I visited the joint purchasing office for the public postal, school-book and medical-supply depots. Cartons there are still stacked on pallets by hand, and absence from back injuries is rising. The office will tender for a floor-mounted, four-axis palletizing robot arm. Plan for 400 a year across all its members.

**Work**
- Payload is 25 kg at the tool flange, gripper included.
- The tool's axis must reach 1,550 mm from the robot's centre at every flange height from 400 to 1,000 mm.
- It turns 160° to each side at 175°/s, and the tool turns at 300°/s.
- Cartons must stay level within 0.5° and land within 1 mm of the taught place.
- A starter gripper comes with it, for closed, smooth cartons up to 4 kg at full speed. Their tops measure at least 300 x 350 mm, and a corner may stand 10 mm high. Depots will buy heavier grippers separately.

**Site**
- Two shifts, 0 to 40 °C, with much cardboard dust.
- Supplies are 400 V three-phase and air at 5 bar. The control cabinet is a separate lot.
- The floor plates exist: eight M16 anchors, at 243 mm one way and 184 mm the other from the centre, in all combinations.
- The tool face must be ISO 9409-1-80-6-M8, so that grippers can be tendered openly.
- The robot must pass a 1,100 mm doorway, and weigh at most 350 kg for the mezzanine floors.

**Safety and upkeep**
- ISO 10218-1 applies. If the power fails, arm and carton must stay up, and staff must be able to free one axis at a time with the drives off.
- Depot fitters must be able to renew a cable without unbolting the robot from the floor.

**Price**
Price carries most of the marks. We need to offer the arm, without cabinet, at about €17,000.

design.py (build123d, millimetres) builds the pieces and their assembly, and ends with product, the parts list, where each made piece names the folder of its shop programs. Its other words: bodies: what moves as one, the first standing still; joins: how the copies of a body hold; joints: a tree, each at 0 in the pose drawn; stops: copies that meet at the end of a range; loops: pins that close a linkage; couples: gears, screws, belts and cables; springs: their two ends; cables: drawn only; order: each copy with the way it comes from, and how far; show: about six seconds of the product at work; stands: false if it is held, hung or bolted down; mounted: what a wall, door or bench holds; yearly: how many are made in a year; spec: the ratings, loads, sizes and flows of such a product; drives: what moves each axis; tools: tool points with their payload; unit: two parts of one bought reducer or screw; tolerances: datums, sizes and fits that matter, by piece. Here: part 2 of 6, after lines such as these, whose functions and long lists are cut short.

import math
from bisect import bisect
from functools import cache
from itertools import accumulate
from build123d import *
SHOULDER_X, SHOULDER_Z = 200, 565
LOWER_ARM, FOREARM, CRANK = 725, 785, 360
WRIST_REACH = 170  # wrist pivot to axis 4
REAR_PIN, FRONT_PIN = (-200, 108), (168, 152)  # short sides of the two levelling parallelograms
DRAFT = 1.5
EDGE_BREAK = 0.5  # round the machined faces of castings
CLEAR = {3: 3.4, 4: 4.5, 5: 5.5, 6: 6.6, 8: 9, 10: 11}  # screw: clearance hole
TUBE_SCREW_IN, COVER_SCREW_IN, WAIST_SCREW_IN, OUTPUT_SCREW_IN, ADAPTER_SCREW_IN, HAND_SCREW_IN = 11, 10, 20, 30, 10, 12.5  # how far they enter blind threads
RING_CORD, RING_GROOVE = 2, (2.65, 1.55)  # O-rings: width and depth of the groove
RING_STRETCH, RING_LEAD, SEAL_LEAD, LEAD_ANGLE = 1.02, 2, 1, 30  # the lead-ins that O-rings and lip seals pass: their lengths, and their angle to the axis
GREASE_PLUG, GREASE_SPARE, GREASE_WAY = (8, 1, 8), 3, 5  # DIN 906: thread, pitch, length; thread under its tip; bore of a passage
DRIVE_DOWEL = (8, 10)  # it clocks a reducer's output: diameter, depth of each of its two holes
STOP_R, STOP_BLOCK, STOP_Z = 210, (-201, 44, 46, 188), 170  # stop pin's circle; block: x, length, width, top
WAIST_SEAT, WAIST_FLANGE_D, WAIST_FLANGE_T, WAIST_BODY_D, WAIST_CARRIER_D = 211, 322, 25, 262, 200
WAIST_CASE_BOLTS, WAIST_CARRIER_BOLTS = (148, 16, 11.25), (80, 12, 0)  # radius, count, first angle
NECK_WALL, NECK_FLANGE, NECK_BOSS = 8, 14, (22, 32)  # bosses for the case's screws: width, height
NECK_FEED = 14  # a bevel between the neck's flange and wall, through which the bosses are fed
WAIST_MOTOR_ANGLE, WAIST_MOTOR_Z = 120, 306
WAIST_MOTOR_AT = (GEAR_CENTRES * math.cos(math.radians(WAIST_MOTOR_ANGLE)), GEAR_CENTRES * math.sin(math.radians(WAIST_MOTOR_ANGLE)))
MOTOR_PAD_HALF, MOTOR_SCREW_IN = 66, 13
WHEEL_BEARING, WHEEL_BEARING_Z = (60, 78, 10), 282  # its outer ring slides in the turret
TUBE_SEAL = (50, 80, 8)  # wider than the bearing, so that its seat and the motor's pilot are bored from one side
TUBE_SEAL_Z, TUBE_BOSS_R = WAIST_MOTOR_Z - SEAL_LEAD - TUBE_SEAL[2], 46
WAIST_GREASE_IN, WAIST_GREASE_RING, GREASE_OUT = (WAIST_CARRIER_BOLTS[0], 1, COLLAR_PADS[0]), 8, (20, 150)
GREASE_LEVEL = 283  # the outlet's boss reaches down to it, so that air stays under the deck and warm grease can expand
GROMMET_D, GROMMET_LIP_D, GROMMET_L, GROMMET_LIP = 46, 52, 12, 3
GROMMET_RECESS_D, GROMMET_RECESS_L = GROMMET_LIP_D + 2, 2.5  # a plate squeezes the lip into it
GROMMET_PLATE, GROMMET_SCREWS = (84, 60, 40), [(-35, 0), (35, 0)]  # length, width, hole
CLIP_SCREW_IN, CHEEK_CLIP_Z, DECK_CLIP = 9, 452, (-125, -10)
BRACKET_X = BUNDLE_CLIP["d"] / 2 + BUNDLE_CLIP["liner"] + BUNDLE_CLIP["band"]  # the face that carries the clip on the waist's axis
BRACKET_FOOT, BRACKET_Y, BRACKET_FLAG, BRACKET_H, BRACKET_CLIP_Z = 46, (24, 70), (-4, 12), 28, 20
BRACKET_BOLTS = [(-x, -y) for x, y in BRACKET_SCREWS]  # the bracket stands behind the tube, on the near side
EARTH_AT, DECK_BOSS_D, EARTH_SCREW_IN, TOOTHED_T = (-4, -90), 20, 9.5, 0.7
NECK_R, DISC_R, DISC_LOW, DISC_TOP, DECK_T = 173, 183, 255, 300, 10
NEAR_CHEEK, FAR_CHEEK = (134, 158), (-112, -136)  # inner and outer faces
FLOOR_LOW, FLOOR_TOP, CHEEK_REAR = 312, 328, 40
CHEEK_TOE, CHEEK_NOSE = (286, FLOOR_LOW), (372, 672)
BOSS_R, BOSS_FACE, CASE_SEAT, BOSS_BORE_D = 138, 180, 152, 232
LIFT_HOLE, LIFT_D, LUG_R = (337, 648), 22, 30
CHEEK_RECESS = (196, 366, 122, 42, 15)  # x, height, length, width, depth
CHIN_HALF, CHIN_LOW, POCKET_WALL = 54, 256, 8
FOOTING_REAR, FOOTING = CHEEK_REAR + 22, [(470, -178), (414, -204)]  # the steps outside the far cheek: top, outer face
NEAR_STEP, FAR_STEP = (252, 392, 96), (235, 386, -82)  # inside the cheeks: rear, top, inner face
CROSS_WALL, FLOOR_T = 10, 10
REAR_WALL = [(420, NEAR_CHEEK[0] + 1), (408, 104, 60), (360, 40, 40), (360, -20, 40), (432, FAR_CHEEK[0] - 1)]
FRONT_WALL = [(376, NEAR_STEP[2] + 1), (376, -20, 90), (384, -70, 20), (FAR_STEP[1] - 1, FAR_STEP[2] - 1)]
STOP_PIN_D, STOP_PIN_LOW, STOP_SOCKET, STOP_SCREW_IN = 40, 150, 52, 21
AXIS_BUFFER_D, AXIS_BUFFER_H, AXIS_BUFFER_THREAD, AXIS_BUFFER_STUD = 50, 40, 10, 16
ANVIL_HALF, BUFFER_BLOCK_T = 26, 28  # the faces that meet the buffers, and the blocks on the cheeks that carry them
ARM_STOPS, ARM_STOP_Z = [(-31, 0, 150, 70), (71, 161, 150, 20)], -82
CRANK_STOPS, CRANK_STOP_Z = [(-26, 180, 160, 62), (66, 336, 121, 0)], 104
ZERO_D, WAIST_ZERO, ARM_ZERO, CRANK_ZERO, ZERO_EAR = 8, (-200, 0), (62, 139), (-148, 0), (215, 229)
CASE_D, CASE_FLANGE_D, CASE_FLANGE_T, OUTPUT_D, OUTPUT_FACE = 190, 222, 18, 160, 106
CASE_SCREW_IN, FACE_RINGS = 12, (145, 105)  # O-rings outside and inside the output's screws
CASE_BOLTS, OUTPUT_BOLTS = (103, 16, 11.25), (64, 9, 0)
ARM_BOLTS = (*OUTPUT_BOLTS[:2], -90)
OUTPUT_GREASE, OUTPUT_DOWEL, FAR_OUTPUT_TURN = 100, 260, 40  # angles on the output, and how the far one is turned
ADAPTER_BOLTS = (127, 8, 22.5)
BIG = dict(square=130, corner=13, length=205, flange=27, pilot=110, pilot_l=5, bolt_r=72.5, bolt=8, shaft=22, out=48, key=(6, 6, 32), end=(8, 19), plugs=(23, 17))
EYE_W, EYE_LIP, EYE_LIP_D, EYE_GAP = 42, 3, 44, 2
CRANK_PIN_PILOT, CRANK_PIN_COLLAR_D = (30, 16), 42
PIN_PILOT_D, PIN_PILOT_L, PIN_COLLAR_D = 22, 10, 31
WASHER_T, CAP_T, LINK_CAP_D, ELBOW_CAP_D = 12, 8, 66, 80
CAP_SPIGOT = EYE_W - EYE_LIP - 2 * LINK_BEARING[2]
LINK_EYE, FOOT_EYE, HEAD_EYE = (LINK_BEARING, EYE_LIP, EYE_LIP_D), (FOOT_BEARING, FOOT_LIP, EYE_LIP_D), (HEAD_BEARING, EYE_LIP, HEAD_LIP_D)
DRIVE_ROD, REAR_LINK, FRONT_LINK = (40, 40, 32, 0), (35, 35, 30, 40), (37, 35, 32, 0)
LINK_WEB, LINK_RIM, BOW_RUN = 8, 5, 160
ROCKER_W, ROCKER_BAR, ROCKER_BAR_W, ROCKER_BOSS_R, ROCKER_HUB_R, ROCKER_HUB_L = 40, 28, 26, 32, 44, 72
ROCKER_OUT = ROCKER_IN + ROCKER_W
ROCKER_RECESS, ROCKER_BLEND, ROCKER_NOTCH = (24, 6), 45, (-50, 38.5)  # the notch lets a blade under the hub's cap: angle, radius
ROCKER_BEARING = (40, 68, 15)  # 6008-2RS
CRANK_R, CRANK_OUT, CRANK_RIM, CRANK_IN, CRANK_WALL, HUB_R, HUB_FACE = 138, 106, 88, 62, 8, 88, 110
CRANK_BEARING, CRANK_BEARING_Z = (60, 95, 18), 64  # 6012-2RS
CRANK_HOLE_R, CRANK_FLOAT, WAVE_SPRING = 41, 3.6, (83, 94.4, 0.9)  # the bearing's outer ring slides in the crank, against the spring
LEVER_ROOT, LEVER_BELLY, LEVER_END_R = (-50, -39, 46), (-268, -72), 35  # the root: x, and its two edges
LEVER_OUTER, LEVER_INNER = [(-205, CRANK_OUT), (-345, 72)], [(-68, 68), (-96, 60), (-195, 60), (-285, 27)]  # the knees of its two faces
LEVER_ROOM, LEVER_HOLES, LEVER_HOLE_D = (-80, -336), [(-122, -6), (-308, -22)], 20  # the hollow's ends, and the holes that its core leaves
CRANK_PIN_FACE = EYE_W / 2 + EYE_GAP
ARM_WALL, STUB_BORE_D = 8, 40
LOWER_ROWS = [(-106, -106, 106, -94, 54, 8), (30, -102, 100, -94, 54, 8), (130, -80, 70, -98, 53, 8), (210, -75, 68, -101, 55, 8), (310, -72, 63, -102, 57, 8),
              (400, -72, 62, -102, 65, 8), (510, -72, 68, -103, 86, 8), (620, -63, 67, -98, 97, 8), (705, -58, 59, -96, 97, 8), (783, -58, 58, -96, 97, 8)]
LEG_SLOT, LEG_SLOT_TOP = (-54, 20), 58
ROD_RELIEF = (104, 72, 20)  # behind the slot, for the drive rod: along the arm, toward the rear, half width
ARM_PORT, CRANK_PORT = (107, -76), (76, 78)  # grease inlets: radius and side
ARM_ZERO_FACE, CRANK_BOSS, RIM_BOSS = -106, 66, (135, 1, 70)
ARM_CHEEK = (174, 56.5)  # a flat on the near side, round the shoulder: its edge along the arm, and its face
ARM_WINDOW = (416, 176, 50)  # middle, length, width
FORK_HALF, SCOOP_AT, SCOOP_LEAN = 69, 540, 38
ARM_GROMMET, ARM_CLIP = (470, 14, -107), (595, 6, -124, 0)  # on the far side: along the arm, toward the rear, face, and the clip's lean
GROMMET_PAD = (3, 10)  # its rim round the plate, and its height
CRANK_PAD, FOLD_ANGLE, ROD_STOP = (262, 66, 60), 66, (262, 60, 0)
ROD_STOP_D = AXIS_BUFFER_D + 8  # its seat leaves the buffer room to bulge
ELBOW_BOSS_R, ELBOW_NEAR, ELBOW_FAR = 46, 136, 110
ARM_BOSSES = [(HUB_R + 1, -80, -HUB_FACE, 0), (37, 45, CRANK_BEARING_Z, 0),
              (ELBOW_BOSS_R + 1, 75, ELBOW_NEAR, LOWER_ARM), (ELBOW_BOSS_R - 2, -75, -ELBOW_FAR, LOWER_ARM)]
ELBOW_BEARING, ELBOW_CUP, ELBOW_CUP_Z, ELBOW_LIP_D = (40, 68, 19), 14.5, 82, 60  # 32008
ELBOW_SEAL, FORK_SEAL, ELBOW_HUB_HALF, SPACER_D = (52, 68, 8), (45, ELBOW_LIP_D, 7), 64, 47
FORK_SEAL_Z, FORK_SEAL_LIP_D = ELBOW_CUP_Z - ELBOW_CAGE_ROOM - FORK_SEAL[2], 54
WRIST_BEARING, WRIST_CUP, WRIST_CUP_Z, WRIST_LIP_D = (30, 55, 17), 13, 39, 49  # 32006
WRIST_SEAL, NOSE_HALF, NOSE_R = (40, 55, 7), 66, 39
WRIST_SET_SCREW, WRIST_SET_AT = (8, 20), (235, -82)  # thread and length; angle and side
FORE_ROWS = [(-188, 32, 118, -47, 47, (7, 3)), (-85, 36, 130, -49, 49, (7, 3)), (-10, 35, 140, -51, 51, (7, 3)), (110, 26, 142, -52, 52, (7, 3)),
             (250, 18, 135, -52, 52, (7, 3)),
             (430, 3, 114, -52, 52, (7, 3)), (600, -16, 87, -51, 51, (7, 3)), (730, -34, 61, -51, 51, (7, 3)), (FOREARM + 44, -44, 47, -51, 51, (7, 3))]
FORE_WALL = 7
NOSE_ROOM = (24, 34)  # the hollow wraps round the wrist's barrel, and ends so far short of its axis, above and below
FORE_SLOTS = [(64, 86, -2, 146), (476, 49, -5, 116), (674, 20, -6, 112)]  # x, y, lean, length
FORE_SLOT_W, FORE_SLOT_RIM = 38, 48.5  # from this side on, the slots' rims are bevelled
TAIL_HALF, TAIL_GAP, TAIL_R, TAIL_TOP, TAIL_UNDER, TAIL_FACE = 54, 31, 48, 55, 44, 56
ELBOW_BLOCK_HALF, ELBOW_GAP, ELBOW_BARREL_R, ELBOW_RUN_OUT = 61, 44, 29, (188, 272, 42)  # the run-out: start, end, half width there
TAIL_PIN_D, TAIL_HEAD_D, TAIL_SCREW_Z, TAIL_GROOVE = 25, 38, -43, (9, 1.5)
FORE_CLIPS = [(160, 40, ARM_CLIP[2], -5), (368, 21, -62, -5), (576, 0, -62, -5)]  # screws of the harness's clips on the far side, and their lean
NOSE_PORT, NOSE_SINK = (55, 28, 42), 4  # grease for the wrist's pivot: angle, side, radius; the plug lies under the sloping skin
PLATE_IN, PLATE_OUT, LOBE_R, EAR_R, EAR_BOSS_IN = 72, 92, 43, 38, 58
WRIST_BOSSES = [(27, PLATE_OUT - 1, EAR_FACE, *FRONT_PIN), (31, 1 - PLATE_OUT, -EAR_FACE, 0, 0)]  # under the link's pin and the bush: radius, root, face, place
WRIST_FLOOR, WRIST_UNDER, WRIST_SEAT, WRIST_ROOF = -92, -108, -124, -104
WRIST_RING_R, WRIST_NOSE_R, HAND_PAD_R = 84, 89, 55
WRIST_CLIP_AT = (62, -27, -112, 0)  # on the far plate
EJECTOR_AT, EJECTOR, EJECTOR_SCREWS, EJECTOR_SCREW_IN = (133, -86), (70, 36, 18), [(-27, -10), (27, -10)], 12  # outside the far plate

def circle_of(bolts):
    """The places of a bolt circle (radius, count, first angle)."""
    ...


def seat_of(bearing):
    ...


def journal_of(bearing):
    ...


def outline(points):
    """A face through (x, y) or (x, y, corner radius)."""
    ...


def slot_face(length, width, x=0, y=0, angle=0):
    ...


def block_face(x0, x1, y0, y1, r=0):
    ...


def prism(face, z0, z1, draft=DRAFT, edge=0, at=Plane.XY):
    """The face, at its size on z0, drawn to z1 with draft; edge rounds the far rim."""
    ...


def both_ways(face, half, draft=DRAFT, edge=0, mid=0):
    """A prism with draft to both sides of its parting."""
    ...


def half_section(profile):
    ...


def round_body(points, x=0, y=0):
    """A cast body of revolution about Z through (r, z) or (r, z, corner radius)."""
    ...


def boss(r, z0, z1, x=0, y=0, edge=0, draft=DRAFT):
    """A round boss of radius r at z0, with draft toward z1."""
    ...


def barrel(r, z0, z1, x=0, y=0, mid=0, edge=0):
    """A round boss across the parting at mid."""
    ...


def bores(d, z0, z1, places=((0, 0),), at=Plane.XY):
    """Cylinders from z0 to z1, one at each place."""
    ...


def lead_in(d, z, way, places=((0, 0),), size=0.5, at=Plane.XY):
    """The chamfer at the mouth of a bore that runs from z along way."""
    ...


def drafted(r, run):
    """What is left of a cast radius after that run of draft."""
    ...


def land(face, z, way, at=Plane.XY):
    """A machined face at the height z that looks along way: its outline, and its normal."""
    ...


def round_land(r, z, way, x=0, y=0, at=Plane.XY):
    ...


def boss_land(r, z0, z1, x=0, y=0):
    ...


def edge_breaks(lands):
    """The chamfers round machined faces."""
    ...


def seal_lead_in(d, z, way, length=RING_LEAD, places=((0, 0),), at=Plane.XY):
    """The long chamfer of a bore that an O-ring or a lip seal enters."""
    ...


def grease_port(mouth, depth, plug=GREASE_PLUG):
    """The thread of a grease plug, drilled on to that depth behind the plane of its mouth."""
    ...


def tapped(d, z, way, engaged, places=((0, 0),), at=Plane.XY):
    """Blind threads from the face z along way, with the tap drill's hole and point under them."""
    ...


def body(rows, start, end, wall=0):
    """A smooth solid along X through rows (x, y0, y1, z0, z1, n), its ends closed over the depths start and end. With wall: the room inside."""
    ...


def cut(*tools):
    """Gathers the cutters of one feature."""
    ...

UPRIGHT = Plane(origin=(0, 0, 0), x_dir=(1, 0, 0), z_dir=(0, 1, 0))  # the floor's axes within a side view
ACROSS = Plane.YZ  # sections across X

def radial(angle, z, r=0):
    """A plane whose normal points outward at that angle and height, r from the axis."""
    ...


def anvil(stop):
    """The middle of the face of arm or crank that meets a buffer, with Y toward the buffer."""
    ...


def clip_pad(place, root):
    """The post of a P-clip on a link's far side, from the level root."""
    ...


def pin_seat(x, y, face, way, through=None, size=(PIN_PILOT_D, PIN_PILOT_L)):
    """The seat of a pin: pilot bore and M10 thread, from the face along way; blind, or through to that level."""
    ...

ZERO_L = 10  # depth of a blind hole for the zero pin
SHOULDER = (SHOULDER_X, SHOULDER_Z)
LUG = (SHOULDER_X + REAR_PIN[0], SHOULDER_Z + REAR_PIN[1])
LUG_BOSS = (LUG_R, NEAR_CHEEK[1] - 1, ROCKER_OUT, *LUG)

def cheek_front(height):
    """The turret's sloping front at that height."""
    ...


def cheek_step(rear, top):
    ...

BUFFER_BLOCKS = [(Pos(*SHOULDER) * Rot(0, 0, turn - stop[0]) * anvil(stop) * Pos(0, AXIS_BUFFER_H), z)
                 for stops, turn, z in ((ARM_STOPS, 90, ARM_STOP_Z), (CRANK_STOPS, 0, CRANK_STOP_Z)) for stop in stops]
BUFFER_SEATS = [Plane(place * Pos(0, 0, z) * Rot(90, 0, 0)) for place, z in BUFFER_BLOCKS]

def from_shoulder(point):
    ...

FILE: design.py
def motor_pad(low, top):
    x, y = WAIST_MOTOR_AT
    return prism(block_face(x - MOTOR_PAD_HALF, x + MOTOR_PAD_HALF, y - MOTOR_PAD_HALF, y + MOTOR_PAD_HALF, 14), low, top, 0, at=UPRIGHT)


def bracket_pad(low, top):
    return prism(block_face(-BRACKET_FOOT - 1, -BRACKET_X - 1, -BRACKET_Y[1] - 1, -BRACKET_Y[0] - 2, 6), low, top, 0, at=UPRIGHT)


def gear_chamber():
    """The hollow of neck and disc, with a boss for each screw of the reducer's case."""
    flange, wall, roof, (width, height) = WAIST_SEAT + NECK_FLANGE, NECK_R - NECK_WALL, DISC_TOP - DECK_T, NECK_BOSS
    room = round_body([(0, WAIST_SEAT - 1), (WAIST_BODY_D / 2 - 3, WAIST_SEAT - 1), (WAIST_BODY_D / 2 - 3, flange), (wall - NECK_FEED, flange, 6),
                       (wall, flange + NECK_FEED, 6), (wall, DISC_LOW + 3, 8), (DISC_R - NECK_WALL - 1, DISC_LOW + 11, 6),
                       (DISC_R - NECK_WALL - 1, roof, 6), (52, roof, 4), (46, WHEEL_BEARING_Z), (0, WHEEL_BEARING_Z)])
    r, count, first = WAIST_CASE_BOLTS
    lug = prism(slot_face(2 * width + 12, width, r + width / 2 + 6), WAIST_SEAT, WAIST_SEAT + height, 0)
    return UPRIGHT.location * (room - [Rot(0, 0, first + 360 * k / count) * lug for k in range(count)])


def near_pockets():
    """In the near cheek's inner face, under the boss and behind it."""
    return [block_face(84, 126, 334, 368, 8), outline([(180, 398, 6), (294, 398, 6), (314, 482, 4), (262, 432, 60), (180, 422, 6)]),
            outline([(28, 702, 8), (28, 644, 20), (6, 622, 6), (32, 584, 8), (60, 584, 6), (76, 644, 60), (134, 702, 4)])]


def far_recess():
    """Round the reducer in the far cheek's inner face; a flat leaves the buffer's block its footing."""
    with BuildSketch() as sketch:
        Circle(BOSS_R - 10)
        add(block_face(-BOSS_R, 22 - BOSS_R, -BOSS_R, BOSS_R), mode=Mode.SUBTRACT)
    return Pos(*SHOULDER) * sketch.sketch


def step_pocket():
    """It goes on from the footing's hollow into the step inside the far cheek."""
    rear, low, top, wall = FAR_STEP[0] + POCKET_WALL + 2, FLOOR_LOW + POCKET_WALL + 4, FAR_STEP[1] - POCKET_WALL, POCKET_WALL + 4
    face = outline([(rear, low, 8), (cheek_front(low - 4) - wall, low, 8), (cheek_front(top) - wall, top + 4, 8), (rear, top, 8)])
    return prism(face, FAR_CHEEK[0] - POCKET_WALL - 1, FAR_STEP[2] - POCKET_WALL - 2, edge=4)


def front_wall():
    """It stands on the chin and ties both cheeks; its near half lies further forward."""
    (near_x, _, near), (far_x, _, far), t = NEAR_STEP, FAR_STEP, CROSS_WALL
    plan = outline([(near_x, -near - 1), (near_x + t, -near - 1), (near_x + t, 0, 10), (far_x + t, 30, 10), (far_x + t, -far - 22, 30), (far_x + t + 12, 1 - far),
                    (far_x, 1 - far), (far_x, 25, 10), (near_x, -5, 10)])
    face = outline([(FLOOR_LOW + 1, far - 1), (FLOOR_LOW + 1, near + 1), *FRONT_WALL])
    return prism(plan, FLOOR_LOW, SHOULDER_Z, 0, at=UPRIGHT) & prism(face, far_x - 1, CHEEK_TOE[0], 0, at=ACROSS)


def cheek_seat(rear, face, z, way):
    """The seat of a cable clip on the drafted rear edge of a cheek, whose draft starts at face."""
    lean = math.radians(DRAFT)
    return Plane((rear + abs(z - face) * math.tan(lean), CHEEK_CLIP_Z, z), x_dir=(math.sin(lean), 0, way * math.cos(lean)),
                 z_dir=(-math.cos(lean), 0, way * math.sin(lean)))


CLIP_SEATS = [Plane(UPRIGHT.from_local_coords((*DECK_CLIP, WAIST_MOTOR_Z)), x_dir=(0, 0, 1), z_dir=(0, 1, 0)),
              cheek_seat(FOOTING_REAR, FAR_CHEEK[0] - 1, -166, -1), cheek_seat(CHEEK_REAR, NEAR_CHEEK[0], sum(NEAR_CHEEK) / 2, 1)]
DECK_PORT, DECK_PORT_L = Plane(UPRIGHT.location * Pos(*GREASE_OUT, DISC_TOP)), DISC_TOP - GREASE_LEVEL


@cache
def turret_casting():
    near_in, near_out = NEAR_CHEEK
    far_in, far_out = FAR_CHEEK
    crown = (SHOULDER_X + 20, SHOULDER_Z + BOSS_R + 12, 120)
    inside = FOOTING_REAR + CROSS_WALL
    with BuildPart() as part:
        # neck and disc, with the gear chamber in them
        add(UPRIGHT.location * round_body([(0, WAIST_SEAT), (NECK_R, WAIST_SEAT), (NECK_R, DISC_LOW - 3), (DISC_R, DISC_LOW), (DISC_R, DISC_TOP, 4),
                                           (0, DISC_TOP)]))
        add(bores(2 * TUBE_BOSS_R, DISC_TOP - 2, WAIST_MOTOR_Z, at=UPRIGHT))
        add(prism(slot_face(60, 26, WAIST_ZERO[0] + 17), *ZERO_EAR, 0, at=UPRIGHT))
        # floor, on a plinth that carries the disc's wall up to both cheeks, with the chin that holds the stop pin
        add(prism(block_face(FOOTING_REAR, DISC_R, 6 - near_out, DISC_R), DISC_TOP - 6, FLOOR_LOW + 1, 0, at=UPRIGHT)
            & bores(2 * DISC_R - 2, 0, FLOOR_TOP, at=UPRIGHT)[0])
        add(prism(outline([(FOOTING_REAR, FLOOR_LOW), CHEEK_TOE, (cheek_front(FLOOR_TOP), FLOOR_TOP), (FOOTING_REAR, FLOOR_TOP)]), far_in, near_in, 0))
        add(both_ways(outline([(120, CHIN_LOW), (CHEEK_TOE[0] - 14, CHIN_LOW, 18), (CHEEK_TOE[0] - 1, FLOOR_LOW + 2), (120, FLOOR_LOW + 2)]), CHIN_HALF))
        # near cheek, with the lug of the rear link
        near = outline([(CHEEK_REAR - 6, DISC_TOP - 4), (88, DISC_TOP - 4), (88, FLOOR_LOW), CHEEK_TOE, (*CHEEK_NOSE, 30), crown, (LUG[0] - 42, LUG[1] + 38, 34),
                        (LUG[0] - 28, LUG[1] - 30, 30), (CHEEK_REAR, 540, 80), (CHEEK_REAR, DISC_TOP + 16, 30)])
        add(prism(near, near_in, near_out, edge=4))
        add(boss(*LUG_BOSS))
        add(prism(cheek_step(*NEAR_STEP[:2]), NEAR_STEP[2], near_in, 0))
        # far cheek, over a hollow footing
        far = outline([(FOOTING_REAR, FLOOR_LOW), CHEEK_TOE, (*CHEEK_NOSE, 30), crown, (60, 696, 110), (-12, 652, 21), (FOOTING_REAR, 500, 40)])
        add(prism(far, far_in, far_out, edge=4))
        add(boss(14, far_in - 1, far_out + 2, *from_shoulder(ARM_ZERO)))
        for top, face in FOOTING:
            add(prism(cheek_step(FOOTING_REAR, top), far_in - 1, face, edge=3))
        add(round_body([(0, near_in - 3), (CASE_FLANGE_D / 2, near_in - 3), (CASE_FLANGE_D / 2 + 3, near_in + 1), (BOSS_R + 3, near_in + 1), (BOSS_R, BOSS_FACE),
                        (0, BOSS_FACE)], *SHOULDER))
        add(round_body([(0, far_in - 1), (BOSS_R + 3, far_in - 1), (BOSS_R, -BOSS_FACE), (0, -BOSS_FACE)], *SHOULDER))
        # the step inside the far cheek rises ahead of the lower arm's heel
        add(prism(outline([(FAR_STEP[0], FLOOR_LOW), CHEEK_TOE, (cheek_front(465), 465), (295, 490, 3), (295, FAR_STEP[1] + 10, 16), (*FAR_STEP[:2], 8)]),
                  far_in, FAR_STEP[2], 0))
        # the blocks that carry the buffers of axes 2 and 3
        half = ANVIL_HALF + 1
        block = outline([(-half, 0, 2), (half, 0, 2), (half, BUFFER_BLOCK_T, 16), (-half, BUFFER_BLOCK_T, 16)])
        for place, z in BUFFER_BLOCKS:
            add(prism(place * block, near_in + 2 if z > 0 else far_in - 20, z - math.copysign(ANVIL_HALF, z), 0))
        # pockets that leave even walls
        add(gear_chamber(), mode=Mode.SUBTRACT)
        low, top, rear = FLOOR_LOW + POCKET_WALL, FOOTING[1][0] - POCKET_WALL, FOOTING_REAR + POCKET_WALL
        add(prism(outline([(rear, low, 10), (cheek_front(low) - POCKET_WALL, low, 10), (cheek_front(top) - POCKET_WALL, top, 10), (rear, top, 10)]), -205,
                  far_in - POCKET_WALL), mode=Mode.SUBTRACT)
        for corner in ([(74, 418, 8), (140, 418, 6), (74, 458, 8)], [(256, 418, 5), (300, 418, 6), (307, 452, 5)]):
            add(prism(outline(corner), -179, far_in - POCKET_WALL - 2), mode=Mode.SUBTRACT)
        add(step_pocket(), mode=Mode.SUBTRACT)
        add(prism(block_face(inside, FAR_STEP[0] - 4, 4 - near_in, -far_in - 4, 12), FLOOR_TOP + 1, FLOOR_LOW + FLOOR_T, 0, 4, UPRIGHT), mode=Mode.SUBTRACT)
        add([prism(pocket, near_in - 1, near_out - POCKET_WALL, 0) for pocket in near_pockets()], mode=Mode.SUBTRACT)
        add(prism(block_face(inside, DISC_R, 4 - near_in, -far_in - 4, 12), FLOOR_TOP + 1, DISC_TOP, 0, at=UPRIGHT) & bores(2 * DISC_R - 26, 0, 400, at=UPRIGHT)[0],
            mode=Mode.SUBTRACT)
        add(prism(block_face(STOP_R + 34, CHEEK_TOE[0] - 22, 12 - CHIN_HALF, CHIN_HALF - 12, 9), FLOOR_LOW, CHIN_LOW - 1, 0, at=UPRIGHT), mode=Mode.SUBTRACT)
        add(prism(far_recess(), far_in + 1, 22 - CASE_SEAT, 0), mode=Mode.SUBTRACT)
        add(prism(slot_face(*CHEEK_RECESS[2:4], *CHEEK_RECESS[:2]), near_out + 1, near_out - CHEEK_RECESS[4], 3, edge=4), mode=Mode.SUBTRACT)
        # two cross walls take the arm's side load from the cheeks into disc and chin
        add(prism(outline([(FLOOR_LOW, far_in - 1), (FLOOR_LOW, near_in + 1), *REAR_WALL]), FOOTING_REAR, inside, 0, at=ACROSS))
        add(front_wall())
        # seats of the waist motor, the harness, the earth lead and the stop pin
        add(motor_pad(WHEEL_BEARING_Z + 1, WAIST_MOTOR_Z))
        add(bracket_pad(DISC_TOP - 1, WAIST_MOTOR_Z))
        add(bores(DECK_BOSS_D, DISC_TOP - 1, WAIST_MOTOR_Z, [EARTH_AT, DECK_CLIP], UPRIGHT))
        add(bores(STOP_PIN_D + 14, CHIN_LOW, CHIN_LOW + 3, [(STOP_R, 0)], UPRIGHT))
        # under the deck, the grease outlet's boss grows out of the motor's pad
        add(prism(Pos(*GREASE_OUT) * slot_face(2 * DECK_BOSS_D, DECK_BOSS_D, -DECK_BOSS_D / 2), GREASE_LEVEL, DISC_TOP - 1, 0, at=UPRIGHT))
    return part.part


def turret_lands():
    return [*(round_land(BOSS_R, way * BOSS_FACE, way, *SHOULDER) for way in (1, -1)), round_land(NECK_R, WAIST_SEAT, -1, at=UPRIGHT),
            boss_land(*LUG_BOSS), *(round_land(DECK_BOSS_D / 2, WAIST_MOTOR_Z, 1, *place, UPRIGHT) for place in (EARTH_AT, DECK_CLIP))]


def make_turret():
    with BuildPart() as part:
        add(turret_casting())
        # waist: pilot and threads for the reducer's case, seats of bearing, seal, motor and stop pin
        add(cut(bores(WAIST_BODY_D, WAIST_SEAT - 1, WAIST_SEAT + NECK_FLANGE + 1, at=UPRIGHT), seal_lead_in(WAIST_BODY_D, WAIST_SEAT, 1, at=UPRIGHT)),
            mode=Mode.SUBTRACT)
        add(tapped(10, WAIST_SEAT, 1, WAIST_SCREW_IN, circle_of(WAIST_CASE_BOLTS), UPRIGHT), mode=Mode.SUBTRACT)
        add(cut(bores(WHEEL_BEARING[1], WHEEL_BEARING_Z - 1, WAIST_MOTOR_Z, at=UPRIGHT), lead_in(WHEEL_BEARING[1], WHEEL_BEARING_Z, 1, at=UPRIGHT)), mode=Mode.SUBTRACT)
        add(cut(bores(TUBE_SEAL[1], TUBE_SEAL_Z, WAIST_MOTOR_Z + 1, at=UPRIGHT),
                seal_lead_in(TUBE_SEAL[1], WAIST_MOTOR_Z, -1, SEAL_LEAD, at=UPRIGHT)), mode=Mode.SUBTRACT)
        add(bores(BIG["pilot"], WHEEL_BEARING_Z - 1, WAIST_MOTOR_Z + 1, [WAIST_MOTOR_AT], UPRIGHT), mode=Mode.SUBTRACT)
        add(bores(BIG["pilot"] + 2 * RING_GROOVE[0], WAIST_MOTOR_Z - RING_GROOVE[1], WAIST_MOTOR_Z + 1, [WAIST_MOTOR_AT], UPRIGHT), mode=Mode.SUBTRACT)
        add(bores(GREASE_PLUG[0], -DECK_PORT_L - 1, 1, at=DECK_PORT), mode=Mode.SUBTRACT)
        add(cut(tapped(5, WAIST_MOTOR_Z, -1, CLIP_SCREW_IN, BRACKET_BOLTS, UPRIGHT), *[tapped(5, 0, -1, CLIP_SCREW_IN, at=seat) for seat in CLIP_SEATS]),
            mode=Mode.SUBTRACT)
        add(cut(tapped(8, WAIST_MOTOR_Z, -1, MOTOR_SCREW_IN, WAIST_MOTOR_BOLTS, UPRIGHT), tapped(5, WAIST_MOTOR_Z, -1, EARTH_SCREW_IN, [EARTH_AT], UPRIGHT)),
            mode=Mode.SUBTRACT)
        pin = [(STOP_R, 0)]
        add(cut(bores(STOP_PIN_D, CHIN_LOW - 1, CHIN_LOW + STOP_SOCKET, pin, UPRIGHT), lead_in(STOP_PIN_D, CHIN_LOW, 1, pin, at=UPRIGHT),
                bores(CLEAR[10], CHIN_LOW, FLOOR_TOP, pin, UPRIGHT)), mode=Mode.SUBTRACT)
        # shoulder: the same reducer seat in both cheeks; its threads are blind, as they lie in the grease
        for seat in (Plane.XY.shift_origin((*SHOULDER, 0)), Plane((*SHOULDER, 0), x_dir=(1, 0, 0), z_dir=(0, 0, -1))):
            add(cut(bores(CASE_D, 100, BOSS_FACE, at=seat), bores(BOSS_BORE_D, CASE_SEAT, BOSS_FACE + 1, at=seat)), mode=Mode.SUBTRACT)
            add(cut(seal_lead_in(CASE_D, CASE_SEAT, -1, at=seat), seal_lead_in(BOSS_BORE_D, BOSS_FACE, -1, at=seat)), mode=Mode.SUBTRACT)
            add(cut(tapped(8, CASE_SEAT, -1, CASE_SCREW_IN, circle_of(CASE_BOLTS), seat),
                    tapped(6, BOSS_FACE, -1, ADAPTER_SCREW_IN, circle_of(ADAPTER_BOLTS), seat)), mode=Mode.SUBTRACT)
        add(pin_seat(*LUG, ROCKER_OUT, -1), mode=Mode.SUBTRACT)
        add(cut(*[bores(AXIS_BUFFER_THREAD, 1, -BUFFER_BLOCK_T - 0.5, at=seat) for seat in BUFFER_SEATS]), mode=Mode.SUBTRACT)
        add(cut(bores(LIFT_D, -BOSS_FACE, BOSS_FACE, [LIFT_HOLE]), lead_in(LIFT_D, NEAR_CHEEK[1], -1, [LIFT_HOLE], EDGE_BREAK),
                lead_in(LIFT_D, FAR_CHEEK[1], 1, [LIFT_HOLE], EDGE_BREAK)), mode=Mode.SUBTRACT)
        add(edge_breaks(turret_lands()), mode=Mode.SUBTRACT)
        add(cut(bores(ZERO_D, ZERO_EAR[0] - 1, ZERO_EAR[1] + 1, [WAIST_ZERO], UPRIGHT), bores(ZERO_D, FAR_CHEEK[0] + 1, -BOSS_FACE, [from_shoulder(ARM_ZERO)]),
                bores(ZERO_D, NEAR_CHEEK[0] - 1, BOSS_FACE, [from_shoulder(CRANK_ZERO)])), mode=Mode.SUBTRACT)
    return part.part


def motor_bolts(frame, at=(0, 0)):
    return [(at[0] + x, at[1] + y) for x, y in circle_of((frame["bolt_r"], 4, 45))]


WAIST_MOTOR_BOLTS = motor_bolts(BIG, WAIST_MOTOR_AT)


def arm_scoop(grow=0):
    """The fork at the elbow: a U that runs out down the arm's front."""
    lean = math.radians(SCOOP_LEAN)
    at = Plane((SCOOP_AT, 0, 0), x_dir=(math.cos(lean), -math.sin(lean), 0), z_dir=(math.sin(lean), math.cos(lean), 0))
    half = FORK_HALF + grow
    return prism(outline([(-grow, -half, 44 + grow), (330, -half), (330, half), (-grow, half, 44 + grow)]), -130, 330, 0, at=at)


def leg_slot():
    middle, width = sum(LEG_SLOT) / 2, LEG_SLOT[1] - LEG_SLOT[0]
    return prism(outline([(-140, middle - width / 2 - 1), (LEG_SLOT_TOP, middle - width / 2 - 1, 26), (LEG_SLOT_TOP, middle + width / 2, 26),
                          (-140, middle + width / 2)]), -140, 140, 0, at=Plane.XZ)


def rod_relief():
    x, y, half = ROD_RELIEF
    return prism(block_face(0, x, -half, half - 0.5, 12), y, y + 60, 0, at=UPRIGHT)


def output_place(angle, far=False):
    """Where that angle of a reducer's output lies on the crank, or on the lower arm, which faces it from the other side."""
    return OUTPUT_BOLTS[0], 1, ARM_BOLTS[2] - angle - FAR_OUTPUT_TURN if far else angle


ARM_INLET, CRANK_INLET = radial(output_place(OUTPUT_GREASE, True)[2], *ARM_PORT[::-1]), radial(OUTPUT_GREASE, *CRANK_PORT[::-1])
ARM_ZERO_AT = (ARM_ZERO[1], -ARM_ZERO[0])


def arm_window():
    middle, length, width = ARM_WINDOW
    return prism(outline([(middle - length / 2, -width / 2 - 3, 22), (middle + length / 2, -width / 2 + 6, 12), (middle + length / 2, width / 2 - 3, 12),
                          (middle - length / 2, width / 2 - 3, 22)]), 115, 10, 2)


GROMMET_BOLTS = [(ARM_GROMMET[0] + x, ARM_GROMMET[1] + y) for x, y in GROMMET_SCREWS]


def grommet_pad(face):
    (length, width, _), (rim, height) = GROMMET_PLATE, GROMMET_PAD
    return prism(slot_face(length + 2 * rim, width + 2 * rim, *ARM_GROMMET[:2]), ARM_GROMMET[2] + height, face)

@cache
def lower_arm_skin():
    with BuildPart() as part:
        add(body(LOWER_ROWS, 106, 58))
        add([boss(*sizes) for sizes in ARM_BOSSES])
        add(boss(46, -HUB_FACE - 1, LEG_SLOT[0] - 12, edge=8, draft=8), mode=Mode.SUBTRACT)
        edge, face = ARM_CHEEK
        add(prism(outline([(40, -90, 10), (130, -72), (edge, -69, 10), (edge + 8, 61, 10), (130, 62), (40, 88, 10)]), face - 8, face, 45))
        # the pad that the crank's buffer meets
        x, y, z = CRANK_PAD
        slope = math.tan(math.radians(DRAFT))
        pad = outline([(x - ANVIL_HALF - 2, y - 38, 14), (x + ANVIL_HALF + 2, y - 38, 14), (x + ANVIL_HALF + 2, y + z * slope, 3), (x - ANVIL_HALF - 2, y + z * slope, 3)])
        add(prism(pad, 0, z + ANVIL_HALF).split(Plane((x, y - 16, z + ANVIL_HALF), z_dir=(0, -1.5, 1)), Keep.BOTTOM))
        # the pad and the heel that meet the buffers of axis 2
        (_, _, x, y), (_, direction, out, left) = ARM_STOPS
        add(prism(block_face(x - ANVIL_HALF - 4, x + ANVIL_HALF + 4, y - 30, y - ARM_STOP_Z * slope, 5), 0, ARM_STOP_Z - ANVIL_HALF))
        heel = outline([(HUB_R - 6, left - 20), (out - ANVIL_HALF - 6, left - 0.5, 24), (out + ANVIL_HALF, left - 0.5, 3), (out + ANVIL_HALF, left + 13, 8),
                        (out - 42, left + 42, 40), (HUB_R - 40, left + 48)])
        add(prism(Rot(0, 0, direction) * heel, LEG_SLOT[0] - 1, ARM_STOP_Z - ANVIL_HALF, 1.1))
        # pads for the harness and the grease inlet, boss for the zero pin
        add([grommet_pad(ARM_GROMMET[2]), clip_pad(ARM_CLIP, -94)])
        add(prism(Rot(0, 0, output_place(OUTPUT_GREASE, True)[2]) * block_face(HUB_R - 4, ARM_PORT[0] + 0.4, -10, 10, 3), LEG_SLOT[0] - 1, ARM_PORT[1] - 10, 1.1))
        add(boss(11, -75, ARM_ZERO_FACE, *ARM_ZERO_AT))
    return part.part


@cache
def lower_arm_room():
    """The hollow of the lower arm; the far leg, which takes the reducer's screws, is solid."""
    with BuildPart() as room:
        add(body(LOWER_ROWS, 106, 58, ARM_WALL))
        add(arm_scoop(ARM_WALL), mode=Mode.SUBTRACT)
        add(prism(block_face(LOWER_ARM - 125, LOWER_ARM + 90, -90, 90), -120, 120, 0), mode=Mode.SUBTRACT)
        add(prism(outline([(-130, LEG_SLOT[0]), (70, LEG_SLOT[0], 30), (135, -110), (-130, -110)]), -120, 120, 0, at=Plane.XZ), mode=Mode.SUBTRACT)
        # a boss and two ribs behind the drive rod's buffer, and a filled corner behind the pad of axis 2
        x, y, _ = ROD_STOP
        add(UPRIGHT.location * boss(ROD_STOP_D / 2 + 22, y + 8, y - AXIS_BUFFER_STUD, x, draft=45), mode=Mode.SUBTRACT)
        add([prism(block_face(x + rib - 5, x + rib + 5, y - 24, y + 20, 4), -120, 120, 0) for rib in (-18, 18)], mode=Mode.SUBTRACT)
        _, _, x, y = ARM_STOPS[0]
        add(prism(outline([(y, ARM_STOP_Z + 46), (y, ARM_STOP_Z - 20), (y - 56, ARM_STOP_Z - 20)]), x - 70, x + ANVIL_HALF + 4, 0, at=ACROSS), mode=Mode.SUBTRACT)
        x, y, half = ROD_RELIEF
        add(prism(block_face(LEG_SLOT_TOP - 20, x + ARM_WALL, -half - ARM_WALL, half + ARM_WALL, 12), y - ARM_WALL, y + 40, 0, at=UPRIGHT), mode=Mode.SUBTRACT)
    return room.part


def lower_arm_lands():
    (length, width, _), (x, y, face) = GROMMET_PLATE, ARM_GROMMET
    pad = slot_face(*(2 * drafted(size / 2 + GROMMET_PAD[0], GROMMET_PAD[1]) for size in (length, width)), x, y)
    return [*(boss_land(*sizes) for sizes in ARM_BOSSES), land(pad, face, -1)]


def make_lower_arm():
    with BuildPart() as part:
        add(lower_arm_skin())
        add(lower_arm_room(), mode=Mode.SUBTRACT)
        for opening in (arm_scoop(), leg_slot(), rod_relief(), arm_window()):
            add(opening, mode=Mode.SUBTRACT)
        # shoulder: pilot and threads for the reducer's output, stub for the crank's bearing
        add(cut(bores(OUTPUT_D, -HUB_FACE - 1, -OUTPUT_FACE), lead_in(OUTPUT_D, -HUB_FACE, 1)), mode=Mode.SUBTRACT)
        add(tapped(10, -OUTPUT_FACE, 1, OUTPUT_SCREW_IN, circle_of(ARM_BOLTS)), mode=Mode.SUBTRACT)
        add(cut(bores(DRIVE_DOWEL[0], -HUB_FACE, DRIVE_DOWEL[1] - OUTPUT_FACE, circle_of(output_place(OUTPUT_DOWEL, True))),
                bores(ZERO_D, ARM_ZERO_FACE - 1, ARM_ZERO_FACE + ZERO_L, [ARM_ZERO_AT])), mode=Mode.SUBTRACT)
        add(cut(bores(GREASE_WAY, -HUB_FACE, ARM_PORT[1], circle_of(output_place(OUTPUT_GREASE, True))),
                grease_port(ARM_INLET, ARM_PORT[0] - OUTPUT_BOLTS[0] + 3)), mode=Mode.SUBTRACT)
        top = CRANK_BEARING_Z + CRANK_BEARING[2]
        revolve(half_section([(0, CRANK_BEARING_Z), (journal_of(CRANK_BEARING) / 2, CRANK_BEARING_Z), (journal_of(CRANK_BEARING) / 2, top, 0.5), (0, top)]),
                Axis.Z)
        add(bores(STUB_BORE_D, 30, top + 1), mode=Mode.SUBTRACT)
        # elbow: a lip seal and a taper roller cup in each ear
        elbow = [(LOWER_ARM, 0)]
        add(bores(FORK_SEAL_LIP_D, -ELBOW_FAR, ELBOW_NEAR, elbow), mode=Mode.SUBTRACT)
        for way, face in ((1, ELBOW_NEAR), (-1, -ELBOW_FAR)):
            add(cut(bores(ELBOW_LIP_D, way * FORK_SEAL_Z, face, elbow), seal_lead_in(ELBOW_LIP_D, way * ELBOW_CUP_Z, -way, SEAL_LEAD, elbow)), mode=Mode.SUBTRACT)
            add(cut(bores(seat_of(ELBOW_BEARING), way * ELBOW_CUP_Z, face + way, elbow), lead_in(ELBOW_BEARING[1], face, -way, elbow)), mode=Mode.SUBTRACT)
        x, y, _ = ROD_STOP
        add(cut(bores(ROD_STOP_D, y, y + 20, [(x, 0)], UPRIGHT), bores(AXIS_BUFFER_THREAD, y + 1, y - AXIS_BUFFER_STUD - 1, [(x, 0)], UPRIGHT)), mode=Mode.SUBTRACT)
        add(edge_breaks(lower_arm_lands()), mode=Mode.SUBTRACT)
        # the harness leaves through the far wall
        x, y, face = ARM_GROMMET
        add(cut(bores(GROMMET_D, face, face + 20, [(x, y)]), bores(GROMMET_RECESS_D, face - 1, face + GROMMET_RECESS_L, [(x, y)]),
                bores(5, face - 1, face + 20, GROMMET_BOLTS), tapped(5, ARM_CLIP[2], 1, CLIP_SCREW_IN, [ARM_CLIP[:2]])), mode=Mode.SUBTRACT)
    return part.part


FORE_BARRELS = [(25, TAIL_FACE, -CRANK), (33, ELBOW_HUB_HALF, 0), (NOSE_R + 1, NOSE_HALF, FOREARM)]  # tail, elbow, nose: radius, half length, place


@cache
def forearm_skin():
    with BuildPart() as part:
        add(body(FORE_ROWS, 60, 44))
        # tail for the drive rod, arched to pass the lower arm
        tail = outline([(-CRANK - TAIL_R, TAIL_TOP, TAIL_R - 2), (-CRANK - TAIL_R, -TAIL_UNDER, TAIL_R - 2), (-CRANK + 26, -TAIL_UNDER, 40), (-CRANK + 76, 0, 30),
                        (-222, 0, 60), (-130, 28, 60), (-40, 28), (-40, TAIL_TOP + 6), (-220, TAIL_TOP + 6, 200)])
        add(both_ways(tail, TAIL_HALF))
        # block and ears of the elbow
        block = outline([(-54, 48, 6), (-54, -52, 48), (40, -52, 44), (72, 2, 34), (196, 21, 4), (196, 46, 6)])
        add(both_ways(block, ELBOW_BLOCK_HALF, edge=2))
        # ahead of it, the block runs out into the beam's lower edge
        start, end, half = ELBOW_RUN_OUT
        plan = outline([(start, 1 - ELBOW_BLOCK_HALF), (end, -half), (end, half), (start, ELBOW_BLOCK_HALF - 1)])
        add(both_ways(outline([(start, 24), (end, 20), (end, 28), (start, 44)]), ELBOW_BLOCK_HALF) & prism(plan, 0, 50, 0, at=UPRIGHT))
        add([barrel(r, -half, half, x) for r, half, x in FORE_BARRELS])
        add([clip_pad(place, -42) for place in FORE_CLIPS])
        for x, y, lean, length in FORE_SLOTS:
            add([prism(slot_face(length - 2, FORE_SLOT_W, x, y, lean), way * FORE_SLOT_RIM, way * (FORE_SLOT_RIM + 6), -50) for way in (1, -1)], mode=Mode.SUBTRACT)
    return part.part


@cache
def forearm_room():
    """The hollow of the beam."""
    with BuildPart() as room:
        add(body(FORE_ROWS, 60, 44, FORE_WALL))
        add(bores(2 * NOSE_R, -70, 70, [(FOREARM, 0)]), mode=Mode.SUBTRACT)
        for short, (low, high) in zip(NOSE_ROOM, ((0, 90), (-70, 0))):
            add(prism(block_face(FOREARM - short, FOREARM + 60, low, high), -70, 70, 0), mode=Mode.SUBTRACT)
    return room.part


def forearm_openings():
    """The gaps of both forks, and the slots."""
    tail_gap = prism(outline([(-CRANK - 70, 75), (-CRANK - 70, -70), (-70, -70), (-70, 24), (-130, 24), (-200, 44, 20), (-CRANK + 52, 44), (-CRANK + 40, 75)]),
                     -TAIL_GAP, TAIL_GAP, 0)
    elbow_gap = prism(outline([(-72, -70), (150, -70), (150, 12, 10), (60, 22, 20), (-72, 26)]), -ELBOW_GAP, ELBOW_GAP, 0) - bores(2 * ELBOW_BARREL_R, -50,
            50)[0]
    slots = [both_ways(slot_face(length, FORE_SLOT_W + 2, x, y, lean), 75) for x, y, lean, length in FORE_SLOTS]
    return [tail_gap, elbow_gap, *slots]


NOSE_INLET, NOSE_INLET_L = Plane(Pos(FOREARM, 0) * radial(*NOSE_PORT).location), NOSE_PORT[2] - WRIST_LIP_D / 2 + 2


def forearm_lands():
    return [boss_land(r, 0, way * half, x) for r, half, x in FORE_BARRELS for way in (1, -1)]


def make_forearm():
    with BuildPart() as part:
        add(forearm_skin())
        add(forearm_room(), mode=Mode.SUBTRACT)
        for opening in forearm_openings():
            add(opening, mode=Mode.SUBTRACT)
        add(edge_breaks(forearm_lands()), mode=Mode.SUBTRACT)
        add(cut(bores(ELBOW_BEARING[0], -70, 70), lead_in(ELBOW_BEARING[0], ELBOW_HUB_HALF, -1)), mode=Mode.SUBTRACT)
        add(cut(bores(PIN_COLLAR_D, -60, 60, [(-CRANK, 0)]), *[lead_in(PIN_COLLAR_D, way * TAIL_FACE, -way, [(-CRANK, 0)]) for way in (1, -1)]), mode=Mode.SUBTRACT)
        add(cut(*[tapped(5, face, 1, CLIP_SCREW_IN, [(x, y)]) for x, y, face, _ in FORE_CLIPS]), mode=Mode.SUBTRACT)
        add(bores(8, 0, TAIL_TOP + 5, [(-CRANK, -TAIL_SCREW_Z)], UPRIGHT), mode=Mode.SUBTRACT)
        nose = [(FOREARM, 0)]
        add(cut(bores(WRIST_LIP_D, -70, 70, nose), grease_port(NOSE_INLET, NOSE_INLET_L), bores(GREASE_PLUG[0], 0, NOSE_SINK + 1, at=NOSE_INLET)), mode=Mode.SUBTRACT)
        for way in (1, -1):
            add(cut(bores(seat_of(WRIST_BEARING), way * WRIST_CUP_Z, way * 70, nose), lead_in(WRIST_BEARING[1], way * NOSE_HALF, -way, nose)),
                mode=Mode.SUBTRACT)
    return part.part


# The crank's buffer stands square on the arm's pad when the crank is folded up to it; both faces have draft
ON_FOLDED_ARM = Rot(0, 0, 90 + FOLD_ANGLE)
FOLD_SEAT = Plane(ON_FOLDED_ARM * Pos(*CRANK_PAD) * Pos(0, AXIS_BUFFER_H) * Rot(90 + DRAFT, 0, 0))
FOLD_BOSS_L = AXIS_BUFFER_STUD + 2
CRANK_HUB, CRANK_PIN_BOSS, CRANK_SEAT_R = (HUB_R, CRANK_OUT, HUB_FACE), (25, LEVER_INNER[1][1] + 1, CRANK_PIN_FACE, -CRANK), 61


def lever(wall=0):
    """The crank's lever; with wall, the room inside."""
    (root, low, high), (x, y, z) = LEVER_ROOT, CRANK_PAD
    flank = y + AXIS_BUFFER_H - (CRANK_OUT - z) * math.tan(math.radians(DRAFT))
    notch, knee = (tuple((ON_FOLDED_ARM * Pos(x + along, flank)).position)[:2] for along in (-ANVIL_HALF - 9, ANVIL_HALF + 4))
    over, under = ((dx - CRANK, dy) for angle in (72, 250) for dx, dy in circle_of((LEVER_END_R, 1, angle)))
    with BuildSketch() as plan:
        add(outline([(root, high), (*notch, 24), (*knee, 40), over, under, (*LEVER_BELLY, 80), (root, low)]))
        if wall:
            offset(amount=-wall)
            add(block_face(*LEVER_ROOM, -CRANK_R, CRANK_R), mode=Mode.INTERSECT)
        else:
            with Locations((-CRANK, 0)):
                Circle(LEVER_END_R + 0.5)
    tip = -CRANK - 2 * LEVER_END_R
    outer, inner = ([(0, knees[0][1] + inset), *((x, z + inset, 60) for x, z in knees), (tip, knees[-1][1] + inset)]
                    for knees, inset in ((LEVER_OUTER, -wall), (LEVER_INNER, wall)))
    return prism(plan.sketch, CRANK_OUT, CRANK_PIN_FACE) & prism(outline(outer + inner[::-1]), -CRANK_R, CRANK_R, 0, at=Plane.XZ)


@cache
def crank_room():
    """The lever's hollow, with the holes in its inner face."""
    return lever(CRANK_WALL) - bores(22, 0, -FOLD_BOSS_L, at=FOLD_SEAT)[0] + [boss(LEVER_HOLE_D / 2 + 1, CRANK_IN + 8, 0, x, y) for x, y in LEVER_HOLES]


@cache
def crank_skin():
    """A dished disc, and a closed lever against the twist of its overhung pin."""
    with BuildPart() as part:
        add([boss(CRANK_R, CRANK_OUT - EDGE_BREAK, CRANK_RIM, edge=2), boss(CRANK_R, CRANK_OUT - EDGE_BREAK, CRANK_OUT, draft=45)])
        add(boss(CRANK_R - CRANK_WALL - 2, CRANK_RIM - 1, CRANK_OUT - CRANK_WALL, edge=3, draft=5), mode=Mode.SUBTRACT)
        # the disc is open below, where the buffers of axis 3 stand between two anvils
        gap = [(0, 0), *(circle_of((2 * CRANK_R, 1, angle))[0] for angle in (CRANK_STOPS[0][1], 260, CRANK_STOPS[1][1] + 3))]
        add(prism(outline(gap), CRANK_IN, HUB_FACE, 0), mode=Mode.SUBTRACT)
        add(lever())
        for stop in CRANK_STOPS:
            face = anvil(stop) * outline([(-24, 0, 2), (24, 0, 2), (24, -20, 10), (-24, -20, 10)])
            add([prism(face, CRANK_OUT, CRANK_STOP_Z + way * 24, 1.1) for way in (1, -1)])
        add(prism(anvil(CRANK_STOPS[1]) * outline([(0, -2), (56, -2), (56, -24), (0, -16)]), CRANK_OUT, CRANK_RIM - 4))
        add([boss(*CRANK_HUB), boss(HUB_R, CRANK_OUT, CRANK_OUT - CRANK_WALL)])
        add(round_body([(0, CRANK_OUT - 1), (CRANK_PORT[0] + 0.8, CRANK_OUT - 1), (CRANK_PORT[0] - 0.4, CRANK_BOSS, 4),
                        (CRANK_SEAT_R + 0.5, CRANK_BOSS), (CRANK_SEAT_R, CRANK_IN), (0, CRANK_IN)]))
        add(boss(9, CRANK_OUT, CRANK_RIM, *circle_of(RIM_BOSS)[0], edge=2))
        add(boss(*CRANK_PIN_BOSS))
        add(boss(CRANK_HOLE_R, CRANK_IN - 1, CRANK_OUT + 0.1), mode=Mode.SUBTRACT)
    return part.part


def crank_lands():
    return [boss_land(*CRANK_HUB), boss_land(*CRANK_PIN_BOSS), round_land(CRANK_SEAT_R, CRANK_IN, -1)]


def make_crank():
    with BuildPart() as part:
        add(crank_skin())
        add(crank_room(), mode=Mode.SUBTRACT)
        add(edge_breaks(crank_lands()), mode=Mode.SUBTRACT)
        add(cut(bores(OUTPUT_D, OUTPUT_FACE, HUB_FACE + 1), lead_in(OUTPUT_D, HUB_FACE, -1),
                tapped(10, OUTPUT_FACE, -1, OUTPUT_SCREW_IN, circle_of(OUTPUT_BOLTS))), mode=Mode.SUBTRACT)
        add(cut(bores(CRANK_BEARING[1], CRANK_IN - 1, CRANK_BEARING_Z + CRANK_BEARING[2] + CRANK_FLOAT), lead_in(CRANK_BEARING[1], CRANK_IN, 1)),
            mode=Mode.SUBTRACT)
        add(pin_seat(-CRANK, 0, CRANK_PIN_FACE, 1, size=CRANK_PIN_PILOT), mode=Mode.SUBTRACT)
        add(cut(bores(DRIVE_DOWEL[0], OUTPUT_FACE - DRIVE_DOWEL[1], HUB_FACE, circle_of(output_place(OUTPUT_DOWEL))),
                bores(ZERO_D, CRANK_OUT - CRANK_WALL - 1, CRANK_OUT + 1, [CRANK_ZERO])), mode=Mode.SUBTRACT)
        add(cut(bores(GREASE_WAY, CRANK_PORT[1], HUB_FACE, circle_of(output_place(OUTPUT_GREASE))),
                grease_port(CRANK_INLET, CRANK_PORT[0] - OUTPUT_BOLTS[0] + 3)), mode=Mode.SUBTRACT)
        add(bores(AXIS_BUFFER_THREAD, 1, -FOLD_BOSS_L - 1, at=FOLD_SEAT), mode=Mode.SUBTRACT)
    return part.part


@cache
def link_casting(length, sizes):
    """An I-section shank that flares into two eyes; it may bow to one side."""
    eye, depth, width, bow = sizes

    def plan(inset, start):
        half, flare = depth / 2 - inset, eye + 26
        edges = []
        for way in (1, -1):
            rise = lambda x: bow * min(x / BOW_RUN, 1)
            root = (eye - 2 - inset) + (half - (eye - 2 - inset)) * start / flare
            end = [(start, rise(start) + way * root, 3 if inset else 0),
                   (flare, rise(flare) + way * half, 70)] + ([(BOW_RUN, bow + way * half, 300)] if bow else [])
            edges += (end + [(length - x, y, r) for x, y, r in end[::-1]])[::way]
        return outline(edges)

    with BuildPart() as part:
        add(both_ways(plan(0, 0), width / 2, 3, edge=2))
        for way in (1, -1):
            add(prism(plan(LINK_RIM + 1, eye + 3), way * width / 2, way * LINK_WEB / 2, 8), mode=Mode.SUBTRACT)
        for x in (0, length):
            add(barrel(eye, -EYE_W / 2, EYE_W / 2, x))
    return part.part


def link_lands(length, sizes):
    return [boss_land(sizes[0], 0, way * EYE_W / 2, x) for x in (0, length) for way in (1, -1)]


def link(length, sizes, eyes):
    """eyes: the side from which each is bored, and its kind."""
    with BuildPart() as part:
        add(link_casting(length, sizes))
        add(edge_breaks(link_lands(length, sizes)), mode=Mode.SUBTRACT)
        for x, (way, (size, lip, lip_d)) in zip((0, length), eyes):
            add(bores(lip_d, -EYE_W, EYE_W, [(x, 0)]), mode=Mode.SUBTRACT)
            add(cut(bores(seat_of(size), way * (lip - EYE_W / 2), way * EYE_W, [(x, 0)]), lead_in(size[1], way * EYE_W / 2, -way, [(x, 0)])), mode=Mode.SUBTRACT)
    return part.part


LINKS = {"Drive rod": (LOWER_ARM, DRIVE_ROD, ((-1, FOOT_EYE), (-1, HEAD_EYE))), "Rear link": (LOWER_ARM, REAR_LINK, ((1, LINK_EYE), (1, LINK_EYE))),
         "Front link": (FOREARM, FRONT_LINK, ((-1, LINK_EYE), (1, LINK_EYE)))}


def make_drive_rod():
    return link(*LINKS["Drive rod"])


def make_rear_link():
    return link(*LINKS["Rear link"])


def make_front_link():
    return link(*LINKS["Front link"])


def rocker_notch():
    (angle, r), top = ROCKER_NOTCH, ROCKER_HUB_L - ROCKER_W / 2
    return prism(Rot(0, 0, angle) * block_face(r, r + 10, -25, 25), top - CAP_SPIGOT, top + CAP_T, -DRAFT)


@cache
def rocker_casting():
    """z = 0 is the middle of the bars."""
    corners = [(0, 0), FRONT_PIN, REAR_PIN]
    with BuildSketch() as window:
        Polygon(*corners, align=None)
        offset(amount=-ROCKER_BAR / 2, kind=Kind.INTERSECTION)
        Circle(ROCKER_HUB_R - 1.5, mode=Mode.SUBTRACT)
        fillet(window.vertices(), 11)
    with BuildSketch() as rim:
        Polygon(*corners, align=None)
        offset(amount=ROCKER_BAR / 2)
        # the bars blend into hub and bosses
        for corner, r in zip(corners, (ROCKER_HUB_R, ROCKER_BOSS_R, ROCKER_BOSS_R)):
            with Locations(corner):
                Circle(r - 1.5)
        fillet([end for side in rim.edges().filter_by(GeomType.LINE) for end in side.vertices()], ROCKER_BLEND)
    with BuildPart() as part:
        add(both_ways(rim.sketch, ROCKER_BAR_W / 2, 3, edge=2))
        add(both_ways(window.sketch, ROCKER_BAR_W / 2 + 1, -3), mode=Mode.SUBTRACT)
        # a groove along the top bar
        a, b = REAR_PIN, FRONT_PIN
        groove = slot_face(math.dist(a, b) - 70, 14, (a[0] + b[0]) / 2, (a[1] + b[1]) / 2, math.degrees(math.atan2(b[1] - a[1], b[0] - a[0])))
        for way in (1, -1):
            add(prism(groove, way * ROCKER_BAR_W / 2, way * (ROCKER_BAR_W / 2 - 8), 15), mode=Mode.SUBTRACT)
        for pin in (FRONT_PIN, REAR_PIN):
            add(barrel(ROCKER_BOSS_R, -ROCKER_W / 2, ROCKER_W / 2, *pin))
        add(barrel(ROCKER_HUB_R, -ROCKER_W / 2, ROCKER_HUB_L - ROCKER_W / 2))
        add(rocker_notch(), mode=Mode.SUBTRACT)
    return part.part


def rocker_lands():
    half = ROCKER_W / 2
    return [*(boss_land(ROCKER_HUB_R, 0, z) for z in (-half, ROCKER_HUB_L - half)),
            *(boss_land(ROCKER_BOSS_R, 0, way * half, *pin) for pin in (FRONT_PIN, REAR_PIN) for way in (1, -1))]


def make_rocker():
    low, top = -ROCKER_W / 2, ROCKER_HUB_L - ROCKER_W / 2
    with BuildPart() as part:
        add(rocker_casting())
        add(edge_breaks(rocker_lands()), mode=Mode.SUBTRACT)
        add(cut(bores(ELBOW_LIP_D, low - 1, top), bores(seat_of(ROCKER_BEARING), low + EYE_LIP, top + 1), lead_in(ROCKER_BEARING[1], top, -1)),
            mode=Mode.SUBTRACT)
        add(cut(pin_seat(*FRONT_PIN, low, 1, -low + 1), pin_seat(*REAR_PIN, -low, -1, low - 1)), mode=Mode.SUBTRACT)
        add(cut(bores(ROCKER_RECESS[0], -low - ROCKER_RECESS[1], -low + 1, [FRONT_PIN]), lead_in(ROCKER_RECESS[0], -low, -1, [FRONT_PIN])), mode=Mode.SUBTRACT)
        add(lead_in(ELBOW_LIP_D, low, 1), mode=Mode.SUBTRACT)
    return part.part


HAND = UPRIGHT.shift_origin((WRIST_REACH, 0, 0))  # axis 4 within the wrist bracket
EJECTOR_BOLTS = [(EJECTOR_AT[0] + x, EJECTOR_AT[1] + y) for x, y in EJECTOR_SCREWS]
WRIST_SET_MOUTH, WRIST_SET_WALL = radial(*WRIST_SET_AT, LOBE_R), LOBE_R - WRIST_SEAL[0] / 2


@cache
def wrist_casting():
    front = WRIST_REACH + WRIST_NOSE_R
    lobe = [(78, WRIST_UNDER, 4), (-LOBE_R - 18, -8, LOBE_R), (-6, LOBE_R + 14, LOBE_R - 4)]
    ear = [(82, -2, 46), (FRONT_PIN[0] - EAR_R + 10, FRONT_PIN[1] + EAR_R + 2, EAR_R - 6), (FRONT_PIN[0] + EAR_R + 6, FRONT_PIN[1] + EAR_R - 4, EAR_R - 6),
           (178, -72, 70)]
    with BuildPart() as part:
        add(prism(outline(lobe + ear + [(236, WRIST_FLOOR - 3), (236, WRIST_UNDER)]), PLATE_IN, PLATE_OUT, edge=3))
        add(prism(outline(lobe + [(110, -20, 60), (190, WRIST_FLOOR - 3), (190, WRIST_UNDER)]), -PLATE_IN, -PLATE_OUT, edge=3))
        add(prism(outline([(90, -PLATE_IN - 1), (236, -PLATE_IN - 1), (front + 6, -30, 60), (front + 2, PLATE_IN + 1, 70), (90, PLATE_IN + 1)]), WRIST_UNDER,
                  WRIST_FLOOR - 2, 0, at=UPRIGHT))
        add(bores(2 * WRIST_RING_R, WRIST_SEAT, WRIST_UNDER + 1, at=HAND))
        add(HAND.location * boss(HAND_PAD_R + 3, WRIST_FLOOR - 3, WRIST_FLOOR, draft=45))
        add([boss(*sizes) for sizes in WRIST_BOSSES])
        add(boss(24, PLATE_IN + 1, EAR_BOSS_IN, *FRONT_PIN))
        add(clip_pad(WRIST_CLIP_AT, 1 - PLATE_OUT))
    return part.part


def wrist_lands():
    return [round_land(WRIST_RING_R, WRIST_SEAT, -1, at=HAND), *(boss_land(*sizes) for sizes in WRIST_BOSSES)]
